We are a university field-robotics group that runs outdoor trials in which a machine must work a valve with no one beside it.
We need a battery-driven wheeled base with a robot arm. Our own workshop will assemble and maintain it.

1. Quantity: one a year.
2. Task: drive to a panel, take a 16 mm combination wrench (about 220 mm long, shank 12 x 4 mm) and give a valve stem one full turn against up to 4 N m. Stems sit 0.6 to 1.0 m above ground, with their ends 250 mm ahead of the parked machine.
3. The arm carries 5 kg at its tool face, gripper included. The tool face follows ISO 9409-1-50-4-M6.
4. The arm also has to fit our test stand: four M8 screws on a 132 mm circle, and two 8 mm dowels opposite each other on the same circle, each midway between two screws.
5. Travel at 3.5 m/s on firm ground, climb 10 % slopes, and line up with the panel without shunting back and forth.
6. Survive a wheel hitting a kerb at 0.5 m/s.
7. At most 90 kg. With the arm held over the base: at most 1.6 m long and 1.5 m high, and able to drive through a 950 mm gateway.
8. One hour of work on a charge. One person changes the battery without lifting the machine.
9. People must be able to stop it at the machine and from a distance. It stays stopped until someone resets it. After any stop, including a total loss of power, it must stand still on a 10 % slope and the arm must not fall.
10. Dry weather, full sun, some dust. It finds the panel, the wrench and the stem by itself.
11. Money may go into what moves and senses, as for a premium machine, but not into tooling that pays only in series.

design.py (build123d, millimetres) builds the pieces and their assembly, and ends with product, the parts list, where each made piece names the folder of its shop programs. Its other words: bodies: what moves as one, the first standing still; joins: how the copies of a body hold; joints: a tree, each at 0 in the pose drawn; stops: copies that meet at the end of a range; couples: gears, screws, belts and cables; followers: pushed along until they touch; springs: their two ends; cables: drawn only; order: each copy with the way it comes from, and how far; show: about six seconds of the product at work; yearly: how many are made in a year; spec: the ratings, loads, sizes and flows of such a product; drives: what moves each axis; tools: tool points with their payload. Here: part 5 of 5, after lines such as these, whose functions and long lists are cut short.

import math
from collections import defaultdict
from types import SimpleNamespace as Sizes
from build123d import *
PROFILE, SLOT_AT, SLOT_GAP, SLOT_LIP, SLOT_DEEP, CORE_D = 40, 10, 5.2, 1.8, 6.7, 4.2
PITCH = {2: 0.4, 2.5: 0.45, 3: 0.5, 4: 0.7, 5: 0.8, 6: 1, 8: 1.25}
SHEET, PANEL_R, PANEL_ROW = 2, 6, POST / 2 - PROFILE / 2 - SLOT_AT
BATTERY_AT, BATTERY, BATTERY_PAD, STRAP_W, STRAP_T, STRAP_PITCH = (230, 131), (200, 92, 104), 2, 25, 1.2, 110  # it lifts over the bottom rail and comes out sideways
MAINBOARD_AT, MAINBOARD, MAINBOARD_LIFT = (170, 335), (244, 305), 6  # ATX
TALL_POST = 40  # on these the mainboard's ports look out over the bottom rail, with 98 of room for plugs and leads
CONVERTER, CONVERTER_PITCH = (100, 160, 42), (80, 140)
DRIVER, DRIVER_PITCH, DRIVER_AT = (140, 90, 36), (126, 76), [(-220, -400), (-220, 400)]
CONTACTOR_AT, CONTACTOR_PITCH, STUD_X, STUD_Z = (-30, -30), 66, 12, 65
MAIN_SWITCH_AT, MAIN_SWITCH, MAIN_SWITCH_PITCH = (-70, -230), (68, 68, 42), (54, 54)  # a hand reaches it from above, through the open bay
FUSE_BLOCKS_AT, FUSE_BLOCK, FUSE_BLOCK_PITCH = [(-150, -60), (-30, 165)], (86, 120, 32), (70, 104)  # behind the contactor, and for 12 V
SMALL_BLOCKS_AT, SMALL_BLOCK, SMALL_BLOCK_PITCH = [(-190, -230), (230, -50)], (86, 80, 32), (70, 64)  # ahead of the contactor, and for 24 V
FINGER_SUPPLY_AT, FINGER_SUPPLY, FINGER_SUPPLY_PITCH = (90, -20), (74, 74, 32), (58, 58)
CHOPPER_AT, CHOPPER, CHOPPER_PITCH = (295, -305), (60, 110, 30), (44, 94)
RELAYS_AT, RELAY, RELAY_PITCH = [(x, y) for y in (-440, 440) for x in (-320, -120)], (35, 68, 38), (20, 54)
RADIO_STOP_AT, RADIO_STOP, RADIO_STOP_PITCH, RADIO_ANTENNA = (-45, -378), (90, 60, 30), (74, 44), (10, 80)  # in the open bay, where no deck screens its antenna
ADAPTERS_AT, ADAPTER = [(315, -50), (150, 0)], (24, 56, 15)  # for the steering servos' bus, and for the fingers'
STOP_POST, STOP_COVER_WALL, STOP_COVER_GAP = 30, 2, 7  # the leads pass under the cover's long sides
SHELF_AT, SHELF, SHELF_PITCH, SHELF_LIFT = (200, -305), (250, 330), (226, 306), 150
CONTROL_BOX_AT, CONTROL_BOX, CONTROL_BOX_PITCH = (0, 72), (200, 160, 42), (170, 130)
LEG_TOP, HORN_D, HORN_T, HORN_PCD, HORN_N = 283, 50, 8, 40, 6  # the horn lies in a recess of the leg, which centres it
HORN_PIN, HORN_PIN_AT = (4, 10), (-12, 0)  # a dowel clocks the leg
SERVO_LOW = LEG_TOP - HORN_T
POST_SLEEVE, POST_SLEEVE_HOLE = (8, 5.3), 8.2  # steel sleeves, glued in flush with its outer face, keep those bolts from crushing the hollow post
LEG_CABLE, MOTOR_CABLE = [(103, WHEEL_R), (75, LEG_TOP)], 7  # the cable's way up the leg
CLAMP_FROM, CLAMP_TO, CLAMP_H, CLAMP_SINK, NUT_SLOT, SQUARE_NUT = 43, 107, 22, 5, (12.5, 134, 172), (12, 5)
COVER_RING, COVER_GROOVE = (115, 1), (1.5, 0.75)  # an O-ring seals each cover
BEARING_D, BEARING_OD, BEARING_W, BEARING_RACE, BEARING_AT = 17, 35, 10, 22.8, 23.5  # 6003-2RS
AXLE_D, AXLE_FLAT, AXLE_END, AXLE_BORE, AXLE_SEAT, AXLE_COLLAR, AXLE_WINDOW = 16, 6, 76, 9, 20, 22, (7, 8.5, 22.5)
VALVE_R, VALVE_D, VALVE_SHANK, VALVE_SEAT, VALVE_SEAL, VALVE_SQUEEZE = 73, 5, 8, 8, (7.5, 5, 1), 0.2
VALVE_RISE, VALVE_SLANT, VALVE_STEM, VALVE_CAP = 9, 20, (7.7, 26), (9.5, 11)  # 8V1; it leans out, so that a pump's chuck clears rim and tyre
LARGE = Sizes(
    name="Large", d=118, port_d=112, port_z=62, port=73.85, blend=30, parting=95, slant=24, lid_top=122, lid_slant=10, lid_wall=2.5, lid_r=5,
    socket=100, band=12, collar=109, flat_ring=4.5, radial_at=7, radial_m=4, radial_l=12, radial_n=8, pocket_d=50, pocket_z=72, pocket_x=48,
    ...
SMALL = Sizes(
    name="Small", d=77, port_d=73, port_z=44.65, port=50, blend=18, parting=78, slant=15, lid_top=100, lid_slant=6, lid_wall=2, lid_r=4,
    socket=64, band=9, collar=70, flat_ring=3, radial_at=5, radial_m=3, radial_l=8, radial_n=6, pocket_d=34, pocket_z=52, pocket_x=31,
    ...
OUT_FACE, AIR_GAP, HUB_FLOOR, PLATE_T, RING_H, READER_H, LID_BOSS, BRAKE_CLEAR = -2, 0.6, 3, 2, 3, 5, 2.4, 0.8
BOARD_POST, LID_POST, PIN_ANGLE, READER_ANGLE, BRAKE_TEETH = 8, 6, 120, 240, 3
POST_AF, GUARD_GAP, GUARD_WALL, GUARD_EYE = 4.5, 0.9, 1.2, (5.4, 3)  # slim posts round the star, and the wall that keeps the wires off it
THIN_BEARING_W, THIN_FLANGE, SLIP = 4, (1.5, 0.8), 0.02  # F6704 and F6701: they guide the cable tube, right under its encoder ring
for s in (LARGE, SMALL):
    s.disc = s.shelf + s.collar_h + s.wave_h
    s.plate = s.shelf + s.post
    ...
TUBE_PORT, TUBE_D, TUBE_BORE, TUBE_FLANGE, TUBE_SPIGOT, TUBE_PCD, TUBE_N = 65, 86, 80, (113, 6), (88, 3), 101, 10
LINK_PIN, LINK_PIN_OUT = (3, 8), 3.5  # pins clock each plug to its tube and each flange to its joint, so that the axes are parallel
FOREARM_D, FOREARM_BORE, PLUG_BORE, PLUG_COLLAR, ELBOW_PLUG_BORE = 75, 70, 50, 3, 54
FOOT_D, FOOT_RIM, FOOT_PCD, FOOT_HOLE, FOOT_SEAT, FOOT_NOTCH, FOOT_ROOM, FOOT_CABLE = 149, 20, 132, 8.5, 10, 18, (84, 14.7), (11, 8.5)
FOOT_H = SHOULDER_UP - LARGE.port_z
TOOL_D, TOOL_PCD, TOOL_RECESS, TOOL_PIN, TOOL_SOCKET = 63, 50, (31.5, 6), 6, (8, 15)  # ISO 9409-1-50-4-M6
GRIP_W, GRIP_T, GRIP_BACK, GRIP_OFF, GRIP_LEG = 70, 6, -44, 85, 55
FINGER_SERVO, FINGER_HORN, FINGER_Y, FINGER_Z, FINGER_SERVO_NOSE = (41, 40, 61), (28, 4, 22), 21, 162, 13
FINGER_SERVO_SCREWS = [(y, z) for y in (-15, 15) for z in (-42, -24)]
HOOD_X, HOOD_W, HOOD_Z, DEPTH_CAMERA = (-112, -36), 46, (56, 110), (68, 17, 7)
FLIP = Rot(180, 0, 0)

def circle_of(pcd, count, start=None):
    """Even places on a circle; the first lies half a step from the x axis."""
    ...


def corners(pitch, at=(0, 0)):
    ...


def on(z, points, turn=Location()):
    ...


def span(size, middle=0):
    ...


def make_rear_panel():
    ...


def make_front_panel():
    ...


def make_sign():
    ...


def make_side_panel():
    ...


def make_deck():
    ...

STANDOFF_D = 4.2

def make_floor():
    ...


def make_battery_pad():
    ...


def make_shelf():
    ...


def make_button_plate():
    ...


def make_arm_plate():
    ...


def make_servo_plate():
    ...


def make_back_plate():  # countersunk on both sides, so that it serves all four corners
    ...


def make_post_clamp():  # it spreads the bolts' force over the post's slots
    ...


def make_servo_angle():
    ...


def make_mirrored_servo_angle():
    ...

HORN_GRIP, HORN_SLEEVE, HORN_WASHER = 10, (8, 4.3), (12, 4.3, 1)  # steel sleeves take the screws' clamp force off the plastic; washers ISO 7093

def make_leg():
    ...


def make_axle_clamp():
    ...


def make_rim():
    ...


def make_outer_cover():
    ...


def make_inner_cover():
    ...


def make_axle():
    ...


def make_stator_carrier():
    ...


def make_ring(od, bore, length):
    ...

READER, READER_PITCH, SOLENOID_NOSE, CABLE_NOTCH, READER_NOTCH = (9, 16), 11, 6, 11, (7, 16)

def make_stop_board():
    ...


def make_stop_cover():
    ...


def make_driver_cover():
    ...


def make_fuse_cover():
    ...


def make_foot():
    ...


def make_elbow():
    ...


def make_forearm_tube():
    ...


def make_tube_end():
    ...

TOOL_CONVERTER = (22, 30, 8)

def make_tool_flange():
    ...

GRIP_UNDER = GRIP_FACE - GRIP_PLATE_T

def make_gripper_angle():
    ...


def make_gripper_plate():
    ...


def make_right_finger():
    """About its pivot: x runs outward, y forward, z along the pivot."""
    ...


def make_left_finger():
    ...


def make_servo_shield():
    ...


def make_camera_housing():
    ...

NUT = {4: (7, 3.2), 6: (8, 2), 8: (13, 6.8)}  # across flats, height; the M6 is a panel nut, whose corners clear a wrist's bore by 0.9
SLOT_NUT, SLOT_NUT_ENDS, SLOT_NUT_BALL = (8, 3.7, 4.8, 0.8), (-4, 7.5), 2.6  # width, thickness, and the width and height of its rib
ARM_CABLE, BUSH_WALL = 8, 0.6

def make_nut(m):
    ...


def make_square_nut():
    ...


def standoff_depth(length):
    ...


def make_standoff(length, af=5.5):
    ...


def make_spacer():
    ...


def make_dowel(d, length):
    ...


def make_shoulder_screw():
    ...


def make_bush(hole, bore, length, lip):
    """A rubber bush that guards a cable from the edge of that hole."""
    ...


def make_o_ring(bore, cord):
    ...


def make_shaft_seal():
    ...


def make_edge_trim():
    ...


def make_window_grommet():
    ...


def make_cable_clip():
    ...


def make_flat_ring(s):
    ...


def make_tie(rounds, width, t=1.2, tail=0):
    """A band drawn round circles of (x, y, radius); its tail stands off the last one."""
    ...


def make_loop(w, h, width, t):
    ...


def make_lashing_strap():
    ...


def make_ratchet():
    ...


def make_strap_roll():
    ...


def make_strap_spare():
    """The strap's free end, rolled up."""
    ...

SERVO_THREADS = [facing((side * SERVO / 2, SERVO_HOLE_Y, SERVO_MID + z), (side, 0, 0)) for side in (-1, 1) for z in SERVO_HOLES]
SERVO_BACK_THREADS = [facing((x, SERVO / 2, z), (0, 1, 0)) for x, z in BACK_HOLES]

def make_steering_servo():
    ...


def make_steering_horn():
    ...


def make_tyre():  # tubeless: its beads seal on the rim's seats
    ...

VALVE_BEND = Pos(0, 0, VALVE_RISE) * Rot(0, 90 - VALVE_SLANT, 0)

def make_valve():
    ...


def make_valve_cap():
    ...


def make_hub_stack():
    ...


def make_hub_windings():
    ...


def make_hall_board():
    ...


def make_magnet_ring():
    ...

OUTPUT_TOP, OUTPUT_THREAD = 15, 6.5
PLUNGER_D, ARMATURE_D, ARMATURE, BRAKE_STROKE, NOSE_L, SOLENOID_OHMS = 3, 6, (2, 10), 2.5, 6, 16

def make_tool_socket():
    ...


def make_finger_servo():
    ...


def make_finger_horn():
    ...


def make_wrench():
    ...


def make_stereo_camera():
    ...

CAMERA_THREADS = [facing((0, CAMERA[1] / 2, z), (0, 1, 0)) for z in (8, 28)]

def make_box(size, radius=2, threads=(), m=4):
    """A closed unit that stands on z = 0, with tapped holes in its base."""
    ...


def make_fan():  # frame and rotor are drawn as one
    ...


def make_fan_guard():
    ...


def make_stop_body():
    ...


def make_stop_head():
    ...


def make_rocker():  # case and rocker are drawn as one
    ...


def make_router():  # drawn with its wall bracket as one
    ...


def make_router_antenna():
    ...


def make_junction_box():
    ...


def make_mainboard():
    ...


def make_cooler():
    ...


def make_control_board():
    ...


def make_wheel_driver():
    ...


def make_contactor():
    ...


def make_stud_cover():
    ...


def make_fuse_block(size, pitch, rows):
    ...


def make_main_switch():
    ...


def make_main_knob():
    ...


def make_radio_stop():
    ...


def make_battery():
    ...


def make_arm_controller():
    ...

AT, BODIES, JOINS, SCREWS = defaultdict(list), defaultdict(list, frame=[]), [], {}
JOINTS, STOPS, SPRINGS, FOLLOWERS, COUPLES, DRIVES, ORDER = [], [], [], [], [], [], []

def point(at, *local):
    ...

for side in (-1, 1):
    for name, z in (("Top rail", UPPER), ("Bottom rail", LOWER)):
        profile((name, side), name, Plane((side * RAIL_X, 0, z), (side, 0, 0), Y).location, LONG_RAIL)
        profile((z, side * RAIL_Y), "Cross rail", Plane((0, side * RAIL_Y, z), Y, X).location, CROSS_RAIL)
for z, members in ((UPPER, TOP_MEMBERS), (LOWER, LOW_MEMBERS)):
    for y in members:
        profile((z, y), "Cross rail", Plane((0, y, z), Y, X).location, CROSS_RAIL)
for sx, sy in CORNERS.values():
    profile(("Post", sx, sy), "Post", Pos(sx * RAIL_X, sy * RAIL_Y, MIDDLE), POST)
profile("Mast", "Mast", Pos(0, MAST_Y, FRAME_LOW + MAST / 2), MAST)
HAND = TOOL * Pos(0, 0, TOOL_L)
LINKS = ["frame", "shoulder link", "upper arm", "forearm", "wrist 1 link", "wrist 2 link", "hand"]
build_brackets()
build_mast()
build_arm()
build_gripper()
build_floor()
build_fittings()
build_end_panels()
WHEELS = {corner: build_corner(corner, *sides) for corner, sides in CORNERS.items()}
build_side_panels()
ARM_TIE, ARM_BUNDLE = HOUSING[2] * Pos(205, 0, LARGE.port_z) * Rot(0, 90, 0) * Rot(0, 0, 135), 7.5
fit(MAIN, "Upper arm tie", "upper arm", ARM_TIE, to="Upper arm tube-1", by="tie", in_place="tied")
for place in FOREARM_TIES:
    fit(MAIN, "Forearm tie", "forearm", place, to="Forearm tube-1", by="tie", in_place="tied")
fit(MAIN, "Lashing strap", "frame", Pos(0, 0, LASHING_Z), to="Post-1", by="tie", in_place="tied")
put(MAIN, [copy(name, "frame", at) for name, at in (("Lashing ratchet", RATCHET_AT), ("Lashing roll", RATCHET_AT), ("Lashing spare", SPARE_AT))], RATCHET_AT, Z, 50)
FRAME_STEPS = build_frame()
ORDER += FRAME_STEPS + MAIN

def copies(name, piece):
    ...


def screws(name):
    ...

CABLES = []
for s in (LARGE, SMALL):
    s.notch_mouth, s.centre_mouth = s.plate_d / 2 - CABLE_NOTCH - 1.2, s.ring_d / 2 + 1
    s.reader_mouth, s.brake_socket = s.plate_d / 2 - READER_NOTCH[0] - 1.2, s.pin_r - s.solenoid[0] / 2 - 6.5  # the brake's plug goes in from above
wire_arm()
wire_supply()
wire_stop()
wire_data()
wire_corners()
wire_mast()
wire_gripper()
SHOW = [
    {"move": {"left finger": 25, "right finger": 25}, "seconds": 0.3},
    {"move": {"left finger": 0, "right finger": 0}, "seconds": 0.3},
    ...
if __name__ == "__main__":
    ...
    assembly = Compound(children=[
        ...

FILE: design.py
        *copies("Dowel 3x8", make_dowel(*LINK_PIN)),  # Dowel 3x8
        *copies("Elbow", make_elbow()),  # Elbow
        *copies("Forearm tube", make_forearm_tube()),  # Forearm tube
        *copies("Tube end", make_tube_end()),  # Tube end
        *copies("Small wear ring", make_ring(SMALL.port_d, SMALL.collar, SMALL.band - SMALL.flat_ring)),  # Small wear ring
        *copies("Small flat ring", make_flat_ring(SMALL)),  # Small flat ring
        *copies("Tool flange", make_tool_flange()),  # Tool flange
        *copies("Tool converter", make_box(TOOL_CONVERTER)),  # Tool converter
        *copies("Tool socket", make_tool_socket()),  # Tool socket
        *copies("Arm plate", make_arm_plate()),  # Arm plate
        *copies("Dowel 8x14", make_dowel(8, 14)),  # Dowel 8x14
        *copies("Arm foot", make_foot()),  # Arm foot
        *copies("Nut M8", make_nut(8)),  # Nut M8
        *copies("Foot grommet", make_bush(FOOT_CABLE[0], ARM_CABLE + 0.2, 10, 2.5)),  # Foot grommet
        *copies("Deck", make_deck()),  # Deck
        *copies("Gripper plate", make_gripper_plate()),  # Gripper plate
        *copies("Finger servo", make_finger_servo()),  # Finger servo
        *copies("Finger horn", make_finger_horn()),  # Finger horn
        *copies("Servo shield", make_servo_shield()),  # Servo shield
        *copies("Left finger", make_left_finger()),  # Left finger
        *copies("Finger pivot, thread lock", make_shoulder_screw()),  # Finger pivot, thread lock
        *copies("Wrench", make_wrench()),  # Wrench
        *copies("Right finger", make_right_finger()),  # Right finger
        *copies("Gripper angle", make_gripper_angle()),  # Gripper angle
        *copies("Dowel 6x12", make_dowel(6, 12)),  # Dowel 6x12
        *copies("Gripper strap", make_loop(GRIP_OFF + 5 - GRIP_UNDER, GRIP_W, 10, 1.5)),  # Gripper strap
        *copies("Camera housing", make_camera_housing()),  # Camera housing
        *copies("Stereo camera", make_stereo_camera()),  # Stereo camera
        *copies("Depth camera", make_box(DEPTH_CAMERA)),  # Depth camera
        *copies("Floor", make_floor()),  # Floor
        *copies("Clinch standoff", make_ring(STANDOFF_D, 3, SHEET + MAINBOARD_LIFT)),  # Clinch standoff
        *copies("Converter 48 V", make_box(CONVERTER, 2, corners(CONVERTER_PITCH))),  # Converter 48 V
        *copies("Converter 24 V", make_box(CONVERTER, 2, corners(CONVERTER_PITCH))),  # Converter 24 V
        *copies("Converter 12 V", make_box(CONVERTER, 2, corners(CONVERTER_PITCH))),  # Converter 12 V
        *copies("Wheel driver", make_wheel_driver()),  # Wheel driver
        *copies("Fuse block", make_fuse_block(FUSE_BLOCK, FUSE_BLOCK_PITCH, 4)),  # Fuse block
        *copies("Small fuse block", make_fuse_block(SMALL_BLOCK, SMALL_BLOCK_PITCH, 2)),  # Small fuse block
        *copies("Wheel brake relay", make_box(RELAY, 2, corners(RELAY_PITCH))),  # Wheel brake relay
        *copies("Finger converter", make_box(FINGER_SUPPLY, 2, corners(FINGER_SUPPLY_PITCH))),  # Finger converter
        *copies("Brake chopper", make_box(CHOPPER, 2, corners(CHOPPER_PITCH))),  # Brake chopper
        *copies("Contactor", make_contactor()),  # Contactor
        *copies("Contactor cover", make_stud_cover()),  # Contactor cover
        *copies("Main switch", make_main_switch()),  # Main switch
        *copies("Main switch knob", make_main_knob()),  # Main switch knob
        *copies("Servo bus adapter", make_box(ADAPTER)),  # Servo bus adapter
        *copies("Mainboard", make_mainboard()),  # Mainboard
        *copies("Processor cooler", make_cooler()),  # Processor cooler
        *copies("Stop board", make_stop_board()),  # Stop board
        *copies("Standoff M3x30", make_standoff(STOP_POST)),  # Standoff M3x30
        *copies("Stop board cover", make_stop_cover()),  # Stop board cover
        *copies("Standoff M3x40", make_standoff(TALL_POST)),  # Standoff M3x40
        *copies("Driver cover", make_driver_cover()),  # Driver cover
        *copies("Fuse block cover", make_fuse_cover()),  # Fuse block cover
        *copies("Steering relay", make_box(RELAY, 2, corners(RELAY_PITCH))),  # Steering relay
        *copies("Radio stop receiver", make_radio_stop()),  # Radio stop receiver
        *copies("Cable clip", make_cable_clip()),  # Cable clip
        *copies("Battery pad", make_battery_pad()),  # Battery pad
        *copies("Battery", make_battery()),  # Battery
        *copies("Battery strap", make_loop(BATTERY[1], BATTERY[2] + BATTERY_PAD + SHEET, STRAP_W, STRAP_T)),  # Battery strap
        *copies("Shelf spacer", make_spacer()),  # Shelf spacer
        *copies("Shelf", make_shelf()),  # Shelf
        *copies("Arm controller", make_arm_controller()),  # Arm controller
        *copies("Arm safety board", make_control_board()),  # Arm safety board
        *copies("Router", make_router()),  # Router
        *copies("Router antenna", make_router_antenna()),  # Router antenna
        *copies("Junction box", make_junction_box()),  # Junction box
        *copies("Button plate", make_button_plate()),  # Button plate
        *copies("Emergency stop body", make_stop_body()),  # Emergency stop body
        *copies("Emergency stop head", make_stop_head()),  # Emergency stop head
        *copies("Emergency stop nut", make_ring(29, 22, 6)),  # Emergency stop nut
        *copies("Emergency stop contacts", make_box((30, 38, 34))),  # Emergency stop contacts
        *copies("Green switch", make_rocker()),  # Green switch
        *copies("Rear panel", make_rear_panel()),  # Rear panel
        *copies("Fan", make_fan()),  # Fan
        *copies("Fan guard", make_fan_guard()),  # Fan guard
        *copies("Nut M4", make_nut(4)),  # Nut M4
        *copies("Front panel", make_front_panel()),  # Front panel
        *copies("Edge trim", make_edge_trim()),  # Edge trim
        *copies("Sign", make_sign()),  # Sign
        *copies("Side panel", make_side_panel()),  # Side panel
        *copies("Axle", make_axle()),  # Axle
        *copies("Window grommet", make_window_grommet()),  # Window grommet
        *copies("Stator carrier", make_stator_carrier()),  # Stator carrier
        *copies("Hub motor stator", make_hub_stack()),  # Hub motor stator
        *copies("Hub motor windings", make_hub_windings()),  # Hub motor windings
        *copies("Hall board", make_hall_board()),  # Hall board
        *copies("Wheel bearing inner ring", make_ring(BEARING_RACE, BEARING_D, BEARING_W)),  # Wheel bearing inner ring
        *copies("Wheel bearing outer ring", make_ring(BEARING_OD, BEARING_RACE + 0.4, BEARING_W)),  # Wheel bearing outer ring
        *copies("Rim", make_rim()),  # Rim
        *copies("Hub motor magnet ring", make_magnet_ring()),  # Hub motor magnet ring
        *copies("Valve seal", make_ring(*VALVE_SEAL)),  # Valve seal
        *copies("Tyre valve", make_valve()),  # Tyre valve
        *copies("Valve cap", make_valve_cap()),  # Valve cap
        *copies("Cover O-ring", make_o_ring(*COVER_RING)),  # Cover O-ring
        *copies("Shaft seal", make_shaft_seal()),  # Shaft seal
        *copies("Tyre", make_tyre()),  # Tyre
        *copies("Outer cover", make_outer_cover()),  # Outer cover
        *copies("Inner cover", make_inner_cover()),  # Inner cover
        *copies("Axle bush", make_bush(AXLE_BORE, MOTOR_CABLE + 0.1, 8, 1)),  # Axle bush
        *copies("Steering servo", make_steering_servo()),  # Steering servo
        *copies("Steering horn", make_steering_horn()),  # Steering horn
        *copies("Leg", make_leg()),  # Leg
        *copies("Washer M4", make_ring(*HORN_WASHER)),  # Washer M4
        *copies("Horn sleeve", make_ring(*HORN_SLEEVE, HORN_GRIP)),  # Horn sleeve
        *copies("Dowel 4x10", make_dowel(*HORN_PIN)),  # Dowel 4x10
        *copies("Square nut M5", make_square_nut()),  # Square nut M5
        *copies("Axle clamp", make_axle_clamp()),  # Axle clamp
        *copies("Servo plate", make_servo_plate()),  # Servo plate
        *copies("Servo angle", make_servo_angle()),  # Servo angle
        *copies("Mirrored servo angle", make_mirrored_servo_angle()),  # Mirrored servo angle
        *copies("Servo back plate", make_back_plate()),  # Servo back plate
        *copies("Post clamp plate", make_post_clamp()),  # Post clamp plate
        *copies("Post sleeve", make_ring(*POST_SLEEVE, PROFILE)),  # Post sleeve
        *copies("Black axle clamp", make_axle_clamp()),  # Black axle clamp
        *copies("Upper arm tie", make_tie([(0, 0, TUBE_D / 2), (TUBE_D / 2 + ARM_BUNDLE, 0, ARM_BUNDLE)], 4.8, tail=55)),  # Upper arm tie
        *copies("Forearm tie", make_tie([(0, 0, FOREARM_D / 2), (FOREARM_D / 2 + ARM_BUNDLE, 0, ARM_BUNDLE)], 4.8, tail=70)),  # Forearm tie
        *copies("Lashing strap", make_lashing_strap()),  # Lashing strap
        *copies("Lashing ratchet", make_ratchet()),  # Lashing ratchet
        *copies("Lashing roll", make_strap_roll()),  # Lashing roll
        *copies("Lashing spare", make_strap_spare()),  # Lashing spare
        *screws("Button screw M5x6, thread lock"),  # Button screw M5x6, thread lock
        *screws("Button screw M5x8, thread lock"),  # Button screw M5x8, thread lock
        *screws("Button screw M5x10, thread lock"),  # Button screw M5x10, thread lock
        *screws("Cap screw M4x16, thread lock"),  # Cap screw M4x16, thread lock
        *screws("Cap screw M3x8, thread lock"),  # Cap screw M3x8, thread lock
        *screws("Cap screw M2x10, thread lock"),  # Cap screw M2x10, thread lock
        *screws("Button screw M3x6"),  # Button screw M3x6
        *screws("Cap screw M4x10, thread lock"),  # Cap screw M4x10, thread lock
        *screws("Cap screw M3x12, thread lock"),  # Cap screw M3x12, thread lock
        *screws("Cap screw M2x6, thread lock"),  # Cap screw M2x6, thread lock
        *screws("Countersunk screw M4x12, thread lock"),  # Countersunk screw M4x12, thread lock
        *screws("Button screw M4x12, thread lock"),  # Button screw M4x12, thread lock
        *screws("Countersunk screw M3x8, thread lock"),  # Countersunk screw M3x8, thread lock
        *screws("Cap screw M8x25, thread lock"),  # Cap screw M8x25, thread lock
        *screws("Button screw M5x12, thread lock"),  # Button screw M5x12, thread lock
        *screws("Cap screw M2.5x10, thread lock"),  # Cap screw M2.5x10, thread lock
        *screws("Cap screw M2.5x8, thread lock"),  # Cap screw M2.5x8, thread lock
        *screws("Cap screw M6x16, thread lock"),  # Cap screw M6x16, thread lock
        *screws("Button screw M3x6, thread lock"),  # Button screw M3x6, thread lock
        *screws("Cap screw M3x10, thread lock"),  # Cap screw M3x10, thread lock
        *screws("Button screw M4x8, thread lock"),  # Button screw M4x8, thread lock
        *screws("Button screw M5x8, nylon patch"),  # Button screw M5x8, nylon patch
        *screws("Button screw M4x40, thread lock"),  # Button screw M4x40, thread lock
        *screws("Cap screw M5x40, thread lock"),  # Cap screw M5x40, thread lock
        *screws("Cap screw M5x50, thread lock"),  # Cap screw M5x50, thread lock
        *screws("Countersunk screw M3x14, thread lock"),  # Countersunk screw M3x14, thread lock
    ])


def made(name, material, finish, folder=None, **more):
    return {name: {"folder": folder or name.lower().replace(" ", "_"), "material": material, "finish": finish, **more}}


def bought(name, sold_as, material=None, finish=None, grams=None, **more):
    given = {"material": material, "finish": finish, "grams": grams}
    return {name: {"bought": sold_as, **{key: value for key, value in given.items() if value}, **more}}


def threads(places, d, depth, male=False, pitch=None):
    return [{"male": male, "d": d, "pitch": pitch or PITCH[d], "from": point(at), "to": point(at, 0, 0, -depth)} for at in places]


def joint_pieces(s):
    size, large = s.name + " ", s is LARGE
    gear = (f"strain wave reducer, light hollow unit {s.frame}, 100 to 1, {"high-torque version, 87 N m, 140 on average, 204 peak" if large else "7.8 N m, 11 on average, 28 peak"}, bore {s.shaft_bore}, "
            f"flange {s.flange_d}, output {s.gear_n} x M{s.gear_m} on {s.out_pcd}, with crossed roller bearing and seals")
    motor = f"frameless torque motor {s.motor_d} x {s.stack}, {1.7 if large else 0.25} N m, 48 V, wound for 3000 rpm"
    solenoid = (f"tubular push solenoid {s.solenoid[0]} x {s.solenoid[1]}, 12 V, {SOLENOID_OHMS} ohm, pulls in with 9 W and holds with 1 W, "
                f"{0.9 if large else 0.5} N at its stroke of {BRAKE_STROKE}, for a pin brake of {1.6 if large else 0.2} N m")
    washer = f"wave spring washer {s.journal} x {s.wave_d} x {s.wave_t}, for {s.journal} mm shaft, {250 if large else 60} N, {s.waves} waves, {2.7 if large else 2.1} high when free"
    bearing = f"flanged ball bearing {"F6704" if large else "F6701"}-ZZ, {s.tube[0]} x {s.bearing_od} x {THIN_BEARING_W}"
    thread, pitch = s.tube_thread
    return {
        **made(size + "output hub", TURNED, "aluminium", threads=threads([Pos(0, 0, OUT_FACE)], thread, s.band + OUT_FACE, pitch=pitch)), **made(size + "rotor hub", TURNED, "aluminium"),
        **made(size + "cable tube", TURNED, "aluminium", threads=threads([Pos(0, 0, OUT_FACE - s.tube_relief[1])], thread, s.band + OUT_FACE - s.tube_relief[1], True, pitch)),
        **made(size + "brake disc", "stainless spring steel 301", "steel"), **made(size + "encoder plate", PLATE, "aluminium"), **made(size + "drive board", "FR4", "green"),
        **made(size + "wire guard", "PA12", "white plastic"), **made(size + "cable guide", "PA12", "white plastic"),
        **bought(size + "lead tie", "cable tie 2.5 x 100", "PA6", "black plastic", 0.1, flexible=True),
        **bought(size + "tube bearing outer ring", bearing, "bearing steel", "bright steel", 3.6 if large else 1.9), **bought(size + "tube bearing inner ring", bearing, "bearing steel", "bright steel", 2.7 if large else 1.3),
        **made(size + "lid", "PA12", "#9cc7e4 paint"), **made(size + "lid gasket", "foam", "black foam"),
        **bought(size + "reducer housing", gear, "alloy steel", "grey steel", 1130 if large else 330),
        **bought(size + "reducer output", gear, "bearing steel", "bright steel", 340 if large else 100, threads=threads(on(OUT_FACE, circle_of(s.out_pcd, s.gear_n), FLIP), s.gear_m, OUTPUT_THREAD)),
        **bought(size + "reducer input shaft", gear, "alloy steel", "bright steel", 140 if large else 45, threads=threads(on(s.in_end, circle_of(s.in_pcd, 4)), s.in_m, 5.6)),
        **bought(size + "motor stator", motor, "laminated silicon steel", "steel", 202 if large else 38),
        **bought(size + "motor windings", motor, "copper, potted", "copper", 175 if large else 40),
        **bought(size + "motor rotor", motor, "steel ring with neodymium magnets", "nickel", 148 if large else 24),
        **bought(size + "wave washer", washer, "spring steel", "bright steel", 4.6 if large else 1.4, flexible=True),
        **bought(size + "circlip", f"shaft circlip DIN 471 {s.journal} x {s.clip_t}", "spring steel", "blackened steel", 10 if large else 1.9, flexible=True),
        **bought(size + "motor encoder ring", f"incremental magnetic encoder ring {s.ring_d} x {s.ring_bore}", "stainless steel", "black", 20 if large else 8),
        **bought(size + "output encoder ring", f"absolute magnetic encoder ring {s.ring_d} x {s.tube[0]}, 19 bit", "stainless steel", "black", 35 if large else 12),
        **bought(size + "brake solenoid", solenoid, "steel", "zinc steel", 12 if large else 7, threads=threads([Location()], SOLENOID_NOSE, NOSE_L, True, 0.5)),
        **bought(size + "brake plunger", solenoid, "steel", "bright steel", 2.4),
        **bought(size + "wear ring", f"slit guide ring {s.collar} x {s.band - s.flat_ring} x 1.5", "PTFE", "#d8dadb plastic", 8 if large else 4, flexible=True),
        **bought(size + "flat ring", f"flat sealing ring {s.collar} x {s.flat_ring} x 1.5 with a face lip", "rubber NBR", "black rubber", 3 if large else 1.3),
        **bought(size + "cable bush", f"rubber cable bush for a {s.tube[1]} mm hole, bore {s.tube[1] - 2 * BUSH_WALL:g}", "rubber EPDM", "black rubber", 0.5 if large else 0.3),
    }


PROFILE_ALLOY, PLATE, TURNED, CAST = "aluminium 6063-T6", "aluminium 5052-H32", "aluminium 6061-T6", "aluminium A356"
STEERING = "steering servo actuator H54-200, 54 x 54 x 126, 24 V 200 W, cycloidal reducer 502 to 1, 44 N m, motor and output encoders, RS-485"
HUB_KIT = "hub motor stator and magnet ring 100 x 26, 27 slots, 30 poles, 36 V 350 W, 8 N m, Hall sensors as encoder"
FINGER_UNIT = "bus servo MX-64, 12 V, 6 N m stall, 200 to 1, absolute encoder"
LIDAR_UNIT, ROUTER_UNIT = "lidar VLP-16, 16 beams, 12 V 8 W", "wireless router 12 V 20 W with three antennas"
STOP_UNIT, COMPUTER = "emergency stop button 22 mm, low 33 mm head, twist release, 2 NC", "ATX mainboard with quad-core processor, cooler and 12 V supply, 90 W"
CONTACTOR_UNIT, ISOLATOR = "DC contactor 150 A, coil 12 V 4 W, with mirror contact and stud cover", "battery isolator switch 48 V 200 A, rotary with detents, covered studs"
STANDARD = {"Cap": "ISO4762", "Button": "ISO7380", "Countersunk": "ISO10642"}
BLACK_SCREWS = ("Cap", "Button screw M4x12")  # of alloy steel, the cap screws of class 12.9; the others are A2-70
LASHING = "ratchet strap 25 mm, endless, 250 daN"


def unit_threads(pitch):
    return threads(on(0, corners(pitch), FLIP), 4, 7)


PIECES = {}

for entry in (
    *[made(name, PROFILE_ALLOY, "aluminium") for name in ("Top rail", "Bottom rail", "Cross rail", "Post", "Mast", "Servo angle", "Mirrored servo angle", "Gripper angle")],
    *[made(name, PLATE, "aluminium") for name in ("Floor", "Shelf", "Button plate", "Servo plate", "Post clamp plate", "Deck")],
    *[made(name, PLATE, "#8f8c86 aluminium") for name in ("Rear panel", "Front panel")],
    *[made(name, PLATE, "#e6e8ee paint") for name in ("Side panel", "Sign")],
    *[made(name, TURNED, "aluminium") for name in ("Arm plate", "Servo back plate", "Rim", "Outer cover", "Inner cover", "Stator carrier", "Upper arm tube", "Tube flange", "Forearm tube", "Tube end", "Tool flange", "Gripper plate")],
    made("Arm foot", TURNED, "aluminium", threads=threads([Pos(0, 0, OUT_FACE)], LARGE.tube_thread[0], FOOT_H + OUT_FACE - FOOT_ROOM[1], pitch=LARGE.tube_thread[1])),
    *[made(name, CAST, "#85888a paint") for name in ("Base housing", "Arm housing", "Wrist housing", "Elbow")],
    *[made(name, "PA12", "white plastic") for name in ("Leg", "Left finger", "Right finger")],
    *[made(name, "PA12", "light grey plastic") for name in ("Lidar mount", "Mast camera holder", "Stop board cover", "Driver cover", "Fuse block cover")],
    made("Axle clamp", TURNED, "white paint"), made("Black axle clamp", TURNED, "black paint", "axle_clamp"), made("Axle", "steel C45", "zinc steel"),
    *[made(name, "stainless steel 420", "steel") for name in ("Large brake pin", "Brake pin")], made("Brake spring", "stainless steel 304", "steel"), made("Stop board", "FR4", "green"),
    made("Battery pad", "rubber EPDM", "black rubber"), made("Servo shield", "copper", "copper"), made("Camera housing", "PA12", "#2a7fd4 paint"), made("Sunshade", "ASA", "#3d9be9 plastic"), made("Stalk", "alloy steel 42CrMo4", "black paint"),
    joint_pieces(LARGE), joint_pieces(SMALL),
    *[bought(name, f"{STANDARD[kind]} M{m}x{length}", finish="blackened steel" if name.startswith(BLACK_SCREWS) else "stainless steel") for name, (kind, m, length) in SCREWS.items()],
    *[bought(f"Nut M{m}", f"ISO4032 M{m}") for m in (4, 8)],
    bought("Solenoid lock nut", "panel nut M6 x 0.5, 8 across flats, 2 high", "brass", "nickel", 0.5, threads=threads([Pos(0, 0, NUT[6][1])], SOLENOID_NOSE, NUT[6][1], pitch=0.5)),
    bought("Washer M4", "large or penny washer ISO7093 M4, 12 x 1, zinc steel", "mild steel", "zinc steel", 0.8),
    bought("Horn sleeve", "round spacer M4 x 10, bore 4.3, outside 8, steel", "mild steel", "zinc steel", 2.8),
    bought("Post sleeve", "round spacer M5 x 40, bore 5.3, outside 8, cold-drawn steel", "mild steel", "zinc steel", 8.9),
    bought("Square nut M5", "square plate nut M5, 12 x 12 x 5", "mild steel", "zinc steel", 4.9, threads=threads([Pos(0, 0, SQUARE_NUT[1])], 5, SQUARE_NUT[1])),
    bought("Cover O-ring", f"ORING {COVER_RING[0]}x{COVER_RING[1]}"), bought("Shaft seal", "rotary shaft seal 17 x 23 x 3, without spring, nbr", "rubber NBR", "black rubber", 1.3),
    bought("Edge trim", "rubber U edging for 2 mm sheet, 20 long", "rubber EPDM", "black rubber", 0.4),
    bought("Lid sealing washer", "nylon sealing washer 3.2 x 6 x 0.5", "PA6", "white plastic", 0.02),
    bought("Dowel 8x14", "ISO2338 8x14"), bought("Dowel 6x12", "ISO2338 6x12"), bought("Dowel 4x10", "ISO2338 4x10"), bought("Dowel 3x8", "ISO2338 3x8"), bought("Clinch standoff", "STANDOFF M3x8"),
    bought("Wheel bearing inner ring", "BEARING 6003"), bought("Wheel bearing outer ring", "BEARING 6003"),
    bought("Slot nut", "T-slot nut for profile, slot 5, M5, drop-in with ball, steel, for a slot 6.7 deep", "mild steel", "zinc steel", 2.2, threads=threads([Location()], 5, SLOT_NUT[1])),
    *[bought(f"Standoff M3x{length}", f"hexagon spacer M3 x {length}, {af} across flats, male and female, with thread lock", "brass", "brass", round(0.5 + af ** 2 * length / 150, 1),
             threads=threads([Location()], 3, 6, True) + threads([Pos(0, 0, length)], 3, standoff_depth(length)))
      for length, af in ((LID_POST, 5.5), (BOARD_POST, 5.5), (STOP_POST, 5.5), (TALL_POST, 5.5), (SMALL.post, POST_AF), (LARGE.post, POST_AF))],
    bought("Shelf spacer", "hexagon spacer M5 x 150, tapped at both ends", "aluminium", "aluminium", 34, threads=threads([FLIP, Pos(0, 0, SHELF_LIFT)], 5, 10)),
    bought("Finger pivot, thread lock", "shoulder screw 5 x 10 with a short M4 thread", "alloy steel", "blackened steel", 4, threads=threads([Location()], 4, 4, True)),
    bought("Lidar screw, thread lock", "socket cap screw 1/4-20 UNC x 9/16", "stainless steel", "stainless steel", 6, threads=threads([Location()], 6.35, 14, True, 1.27)),
    bought("Board rest", "plain nylon peg 3 x 8", "PA6", "white plastic", 0.1),
    bought("Corner bracket", "die-cast corner bracket 38 x 38 x 18 for slot 5", "aluminium", "aluminium", 20),
    bought("Foot grommet", "rubber cable bush for an 11 mm hole, bore 8", "rubber EPDM", "black rubber", 2),
    bought("Axle bush", "rubber cable bush for a 9 mm hole, bore 7", "rubber EPDM", "black rubber", 0.4), bought("Window grommet", "oval rubber grommet 14 x 7", "rubber EPDM", "black rubber", 0.2),
    bought("Cable clip", "self-adhesive cable clip 19 x 19 for a 9 mm lead", "PA6", "black plastic", 1),
    bought("Lashing strap", LASHING, "webbing", "black fabric", 14, flexible=True), bought("Lashing roll", LASHING, "webbing", "black fabric", 6),
    bought("Lashing spare", LASHING, "webbing", "black fabric", 18), bought("Lashing ratchet", LASHING, "steel", "brass", 45),
    bought("Mast tie", "cable tie 3.6 x 300", "PA6", "black plastic", 1, flexible=True),
    *[bought(name, "cable tie 4.8 x 430", "PA6", "white plastic", 2, flexible=True) for name in ("Upper arm tie", "Forearm tie")],
    bought("Battery strap", "hook-and-loop strap 25 x 500", "webbing", "black fabric", 12, flexible=True), bought("Gripper strap", "hook-and-loop strap 12 x 200", "webbing", "white fabric", 3, flexible=True),
    bought("Steering servo", STEERING, "aluminium", "black", 780, threads=threads(SERVO_THREADS + SERVO_BACK_THREADS, 3, 7)),
    bought("Steering horn", STEERING, "aluminium", "black", 75, threads=threads(on(SERVO_LOW, circle_of(HORN_PCD, HORN_N), FLIP), 4, 7)),
    bought("Hub motor stator", HUB_KIT, "laminated silicon steel", "steel", 640), bought("Hub motor windings", HUB_KIT, "copper", "copper", 420),
    bought("Hall board", HUB_KIT, "FR4", "green", 4), bought("Hub motor magnet ring", HUB_KIT, "steel ring with neodymium magnets", "nickel", 400),
    bought("Tyre", "tubeless pneumatic scooter tyre 10 x 2.125, ETRTO 54-156", "rubber NR", "#2b2b2d rubber", 560),
    bought("Tyre valve", "angled screw-in tubeless tyre valve M5, mouth 8V1", "brass", "brass", 11,
           threads=threads([Location()], VALVE_D, VALVE_SHANK, True) + threads([VALVE_BEND * Pos(0, 0, VALVE_STEM[1])], VALVE_STEM[0], 10, True, 0.794)),
    bought("Valve cap", "tyre valve cap 8V1", "PP", "black plastic", 0.3, threads=threads([Location()], VALVE_STEM[0], VALVE_CAP[1] - 3, pitch=0.794)),
    bought("Valve seal", "flat sealing washer 5 x 7.5 x 1", "rubber NBR", "black rubber", 0.03),
    bought("Motor encoder reader", "magnetic encoder reader, incremental, 3.3 V", "PBT", "black plastic", 2, threads=threads(on(READER_H, [(0, y) for y in span(READER_PITCH)]), 2, READER_H)),
    bought("Output encoder reader", "magnetic encoder reader, absolute, 3.3 V", "PBT", "black plastic", 2),
    bought("Tool converter", "potted DC converter 48 V to 24 V, 0.6 A, that passes the data pair on", "PBT", "black plastic", 12),
    bought("Tool socket", "M8 panel socket, 8 pins, thread M8 x 0.5", "brass", "nickel", 6, threads=threads([Location()], TOOL_SOCKET[0], 10, True, 0.5)),
    bought("Finger servo", FINGER_UNIT, "PA6", "black plastic", 128, threads=threads(on(0, FINGER_SERVO_SCREWS, FLIP), 2.5, 6)),
    bought("Finger horn", FINGER_UNIT, "aluminium", "aluminium", 7, threads=threads(on(FINGER_HORN[1], circle_of(FINGER_HORN[2], 4)), 2.5, 3.7)),
    bought("Wrench", "combination wrench 16 mm", "alloy steel", "chrome", 95, prop=True),
    bought("Stereo camera", "USB 3 camera 29 x 29 with lens, 5 V 3 W", "aluminium", "black", 95, threads=threads(CAMERA_THREADS, 3, 4.5)),
    bought("Depth camera", "time-of-flight camera, 224 x 171 pixels, USB 5 V", "ABS", "black plastic", 8),
    bought("Lidar base", LIDAR_UNIT, "aluminium", "aluminium", 330, threads=threads([FLIP], 6.35, 7, pitch=1.27)),
    bought("Lidar window", LIDAR_UNIT, "PC", "#10232b plastic", 380), bought("Lidar cap", LIDAR_UNIT, "aluminium", "aluminium", 120),
    bought("Mast camera", "USB camera with wide lens, 5 V 2 W", "aluminium", "black", 50), bought("Mast junction box", "junction box with sockets for 12 V, Ethernet and two USB leads", "ABS", "white plastic", 25),
    bought("Satellite antenna", "satellite receiver with antenna, USB 5 V", "ASA", "white plastic", 30),
    bought("Fan", "axial fan 119 mm, 12 V 3 W", "PBT", "black plastic", 170), bought("Fan guard", "finger guard for a 119 mm fan", "PA6", "black plastic", 25),
    bought("Emergency stop body", STOP_UNIT, "PA6", "black plastic", 14, threads=threads([Location()], 22, 13, True, 1.5)), bought("Emergency stop head", STOP_UNIT, "PA6", "red plastic", 9),
    bought("Emergency stop nut", STOP_UNIT, "PA6", "grey plastic", 4, threads=threads([Pos(0, 0, 6)], 22, 6, pitch=1.5)), bought("Emergency stop contacts", STOP_UNIT, "PA6", "grey plastic", 28),
    bought("Green switch", "snap-in rocker switch 13 x 19, green, momentary changeover, 6 A", "PA6", "#22c060 plastic", 4),
    bought("Router", ROUTER_UNIT, "ABS", "black plastic", 690), bought("Router antenna", ROUTER_UNIT, "ABS", "black plastic", 20),
    bought("Junction box", "arm cable coupling in a sealed box, 48 V 20 A", "ABS", "light grey plastic", 45),
    bought("Battery", "lithium polymer battery, 8 cells, 29.6 V 20 Ah, with protection board, thermistor, 125 A fuse, plug, charging socket and pull loop", "cells in a fibre case", "#7a5a3a plastic", 3900),
    bought("Mainboard", COMPUTER, "FR4", "#22262a plastic", 950), bought("Processor cooler", COMPUTER, "aluminium", "aluminium", 400),
    *[bought(f"Converter {volts} V", f"DC converter 29.6 V to {volts} V, {amps} A", "aluminium", "aluminium", 620, threads=unit_threads(CONVERTER_PITCH)) for volts, amps in ((48, 12.5), (24, 40), (12, 25))],
    bought("Finger converter", "DC converter 29.6 V to 12 V, 10 A", "aluminium", "aluminium", 270, threads=unit_threads(FINGER_SUPPLY_PITCH)),
    bought("Brake chopper", "brake chopper for a 48 V rail, switches at 52 V, with its 5 ohm resistor, 100 W, 540 W peak", "aluminium", "aluminium", 280, threads=unit_threads(CHOPPER_PITCH)),
    bought("Wheel driver", "dual brushless motor driver 36 V, 2 x 30 A, on its heat sink", "aluminium", "#1f6b3a plastic", 330, threads=unit_threads(DRIVER_PITCH)),
    bought("Wheel brake relay", "power relay, two changeover contacts of 40 A, coil 12 V 1.7 W", "PBT", "black plastic", 90, threads=unit_threads(RELAY_PITCH)),
    bought("Steering relay", "power relay with a fixed off-delay of 4 s, one closing contact of 70 A, supply 24 to 36 V, trigger 12 V", "PBT", "black plastic", 95, threads=unit_threads(RELAY_PITCH)),
    bought("Radio stop receiver", "receiver of a radio emergency stop, 12 V 2 W, two force-guided contacts of 2 A, with stub antenna, sold with its hand transmitter", "PBT", "yellow plastic", 180, threads=unit_threads(RADIO_STOP_PITCH)),
    bought("Servo bus adapter", "USB adapter for RS-485 and half-duplex servo buses, four sockets, 5 V", "ABS", "black plastic", 12),
    bought("Fuse block", "fuse block, eight blade fuses on one feed, with a return bar, 125 A", "PBT", "black plastic", 170, threads=unit_threads(FUSE_BLOCK_PITCH)),
    bought("Small fuse block", "fuse block, four blade fuses on one feed, with a return bar, 125 A", "PBT", "black plastic", 120, threads=unit_threads(SMALL_BLOCK_PITCH)),
    bought("Contactor", CONTACTOR_UNIT, "PBT", "black plastic", 190, threads=threads(on(0, [(0, y) for y in span(CONTACTOR_PITCH)], FLIP), 4, 7)),
    bought("Contactor cover", CONTACTOR_UNIT, "PBT", "black plastic", 7),
    bought("Main switch", ISOLATOR, "PBT", "black plastic", 170, threads=unit_threads(MAIN_SWITCH_PITCH)), bought("Main switch knob", ISOLATOR, "PBT", "red plastic", 20),
    bought("Arm controller", "arm control computer in a metal case, 12 V 30 W", "aluminium", "aluminium", 900, threads=unit_threads(CONTROL_BOX_PITCH)),
    bought("Arm safety board", "arm safety and power board, 48 V 20 A, two stop channels, cuts its output 0.5 s after a stop", "FR4", "#2c6e49 plastic", 320),
):
    PIECES.update(entry)

product = {
    "name": "Outdoor mobile manipulator robot with four steered hub wheels and a six-axis arm",
    "yearly": 1,
    "pieces": PIECES,
    "bodies": dict(BODIES),
    "joins": JOINS,
    "joints": sorted(JOINTS, key=lambda joint: ([*LINKS, joint["on"]].index(joint["on"]), joint["name"].endswith("rotor"))),
    "stops": STOPS,
    "springs": SPRINGS,
    "followers": FOLLOWERS,
    "couples": COUPLES,
    "drives": DRIVES,
    "tools": [{"on": "Tool flange-1", "at": point(HAND), "payload_kg": 5}],
    # Supply rails
    #   29.6 V, 125 A: battery with its own fuse and protection; 16 mm2 leads through the main switch to the contactor and the first small fuse block, and to the return bars
    #   29.6 V ahead of the contactor, first small fuse block: 12 V converter 15 A, 48 V converter 25 A, steering relay 40 A, precharge 2 A
    #   29.6 V behind the contactor, first fuse block: two wheel drivers 40 A each (set to draw 30 A at most), finger converter 7.5 A; sleeves of 2 x 6 mm2
    #   48 V, 12.5 A: converter, arm safety board, grey cable, junction box, foot, then a power pair and a data pair from drive board to drive board; a 5 A fuse on each wrist board
    #   Brake chopper: on the safety board's output; from 52 V it takes the arm's braking energy
    #   24 V, 40 A: steering relay, converter, and on to the second small fuse block; four steering servos of 9.3 A, each on a 10 A fuse and a sleeve of 2 x 1.5 mm2
    #   12 V, 25 A: converter to the second fuse block; mainboard 15 A, arm controller 5 A, router and stop board 3 A each, lidar, fan and radio stop 2 A each
    #   12 V, 10 A behind the contactor: finger converter to the two finger servos
    #   24 V, 0.6 A: converter in the tool flange to the tool socket, which this gripper leaves free
    # Loads and their drivers
    #   Arm motors: three phase wires to the bridge of the joint's drive board, 11 A rated and 15 A peak in a large joint, 3 A peak in a small one
    #   Arm brakes: a two-core lead from the solenoid to the drive board's 12 V switch, 0.75 A for 0.2 s and then pulsed; without power the pin springs up
    #   Arm encoders: a flat lead from each reader to its plug on the drive board
    #   Hub motors: one sleeve of 3 x 2.5 mm2 and five Hall wires through axle and leg, by way of a wheel brake relay to a channel of a wheel driver, 30 A; drivers by USB to the mainboard
    #   Wheel brake relays: without power they take two phases off the driver and short all three. That brake fades with the speed: from 4 m/s it takes about 2.2 m, and at rest it holds nothing
    #   Steering relay: it opens 4 s after the wheel brake relays. Meanwhile the computer lets the robot slow for 2.5 s and crosses the wheels; crossed, they hold it without power,
    #     on any slope that the tyres grip. The hubs have no friction brake, so the robot is parked like this before its main switch is opened
    #   Steering and finger servos: drivers and encoders inside; each bus ends at an adapter, which goes by USB to the mainboard
    #   Lidar, mast camera, satellite antenna: leads to the mast's junction box, and one bundle down the mast to the mainboard and the 12 V block
    #   Stereo cameras, depth camera, finger servos: the bundle outside the arm, to the mainboard, the finger converter and the fingers' adapter
    #   Stop button: two channels to the stop board. Its relays drop the contactor, the wheel brake relays and, with its delay, the steering relay, tell the computer, which stays on, and open the arm's two
    #     stop inputs: the arm ramps down, then loses its 48 V. They stay out until the reset switch is pressed, and come back only if the contactor has really opened
    #   Radio stop: one contact in series with each channel of the stop button; both open when its transmitter is pressed or no longer heard, or when it loses its 12 V
    #   Green switches, all momentary: reset, to the stop board; arm on, to the arm controller; computer, to the mainboard's power pins. Fan: 12 V, on with the main switch
    "cables": CABLES,
    "order": ORDER,
    "show": SHOW,
    "spec": {"grams": 80000, "volts": 29.6, "watts": 550, "run_hours": 1, "use": "outdoor, vehicle",
             "mates": [["Tool flange-1", "PCD 50"], ["Arm foot-1", "PCD 132"]]},
}
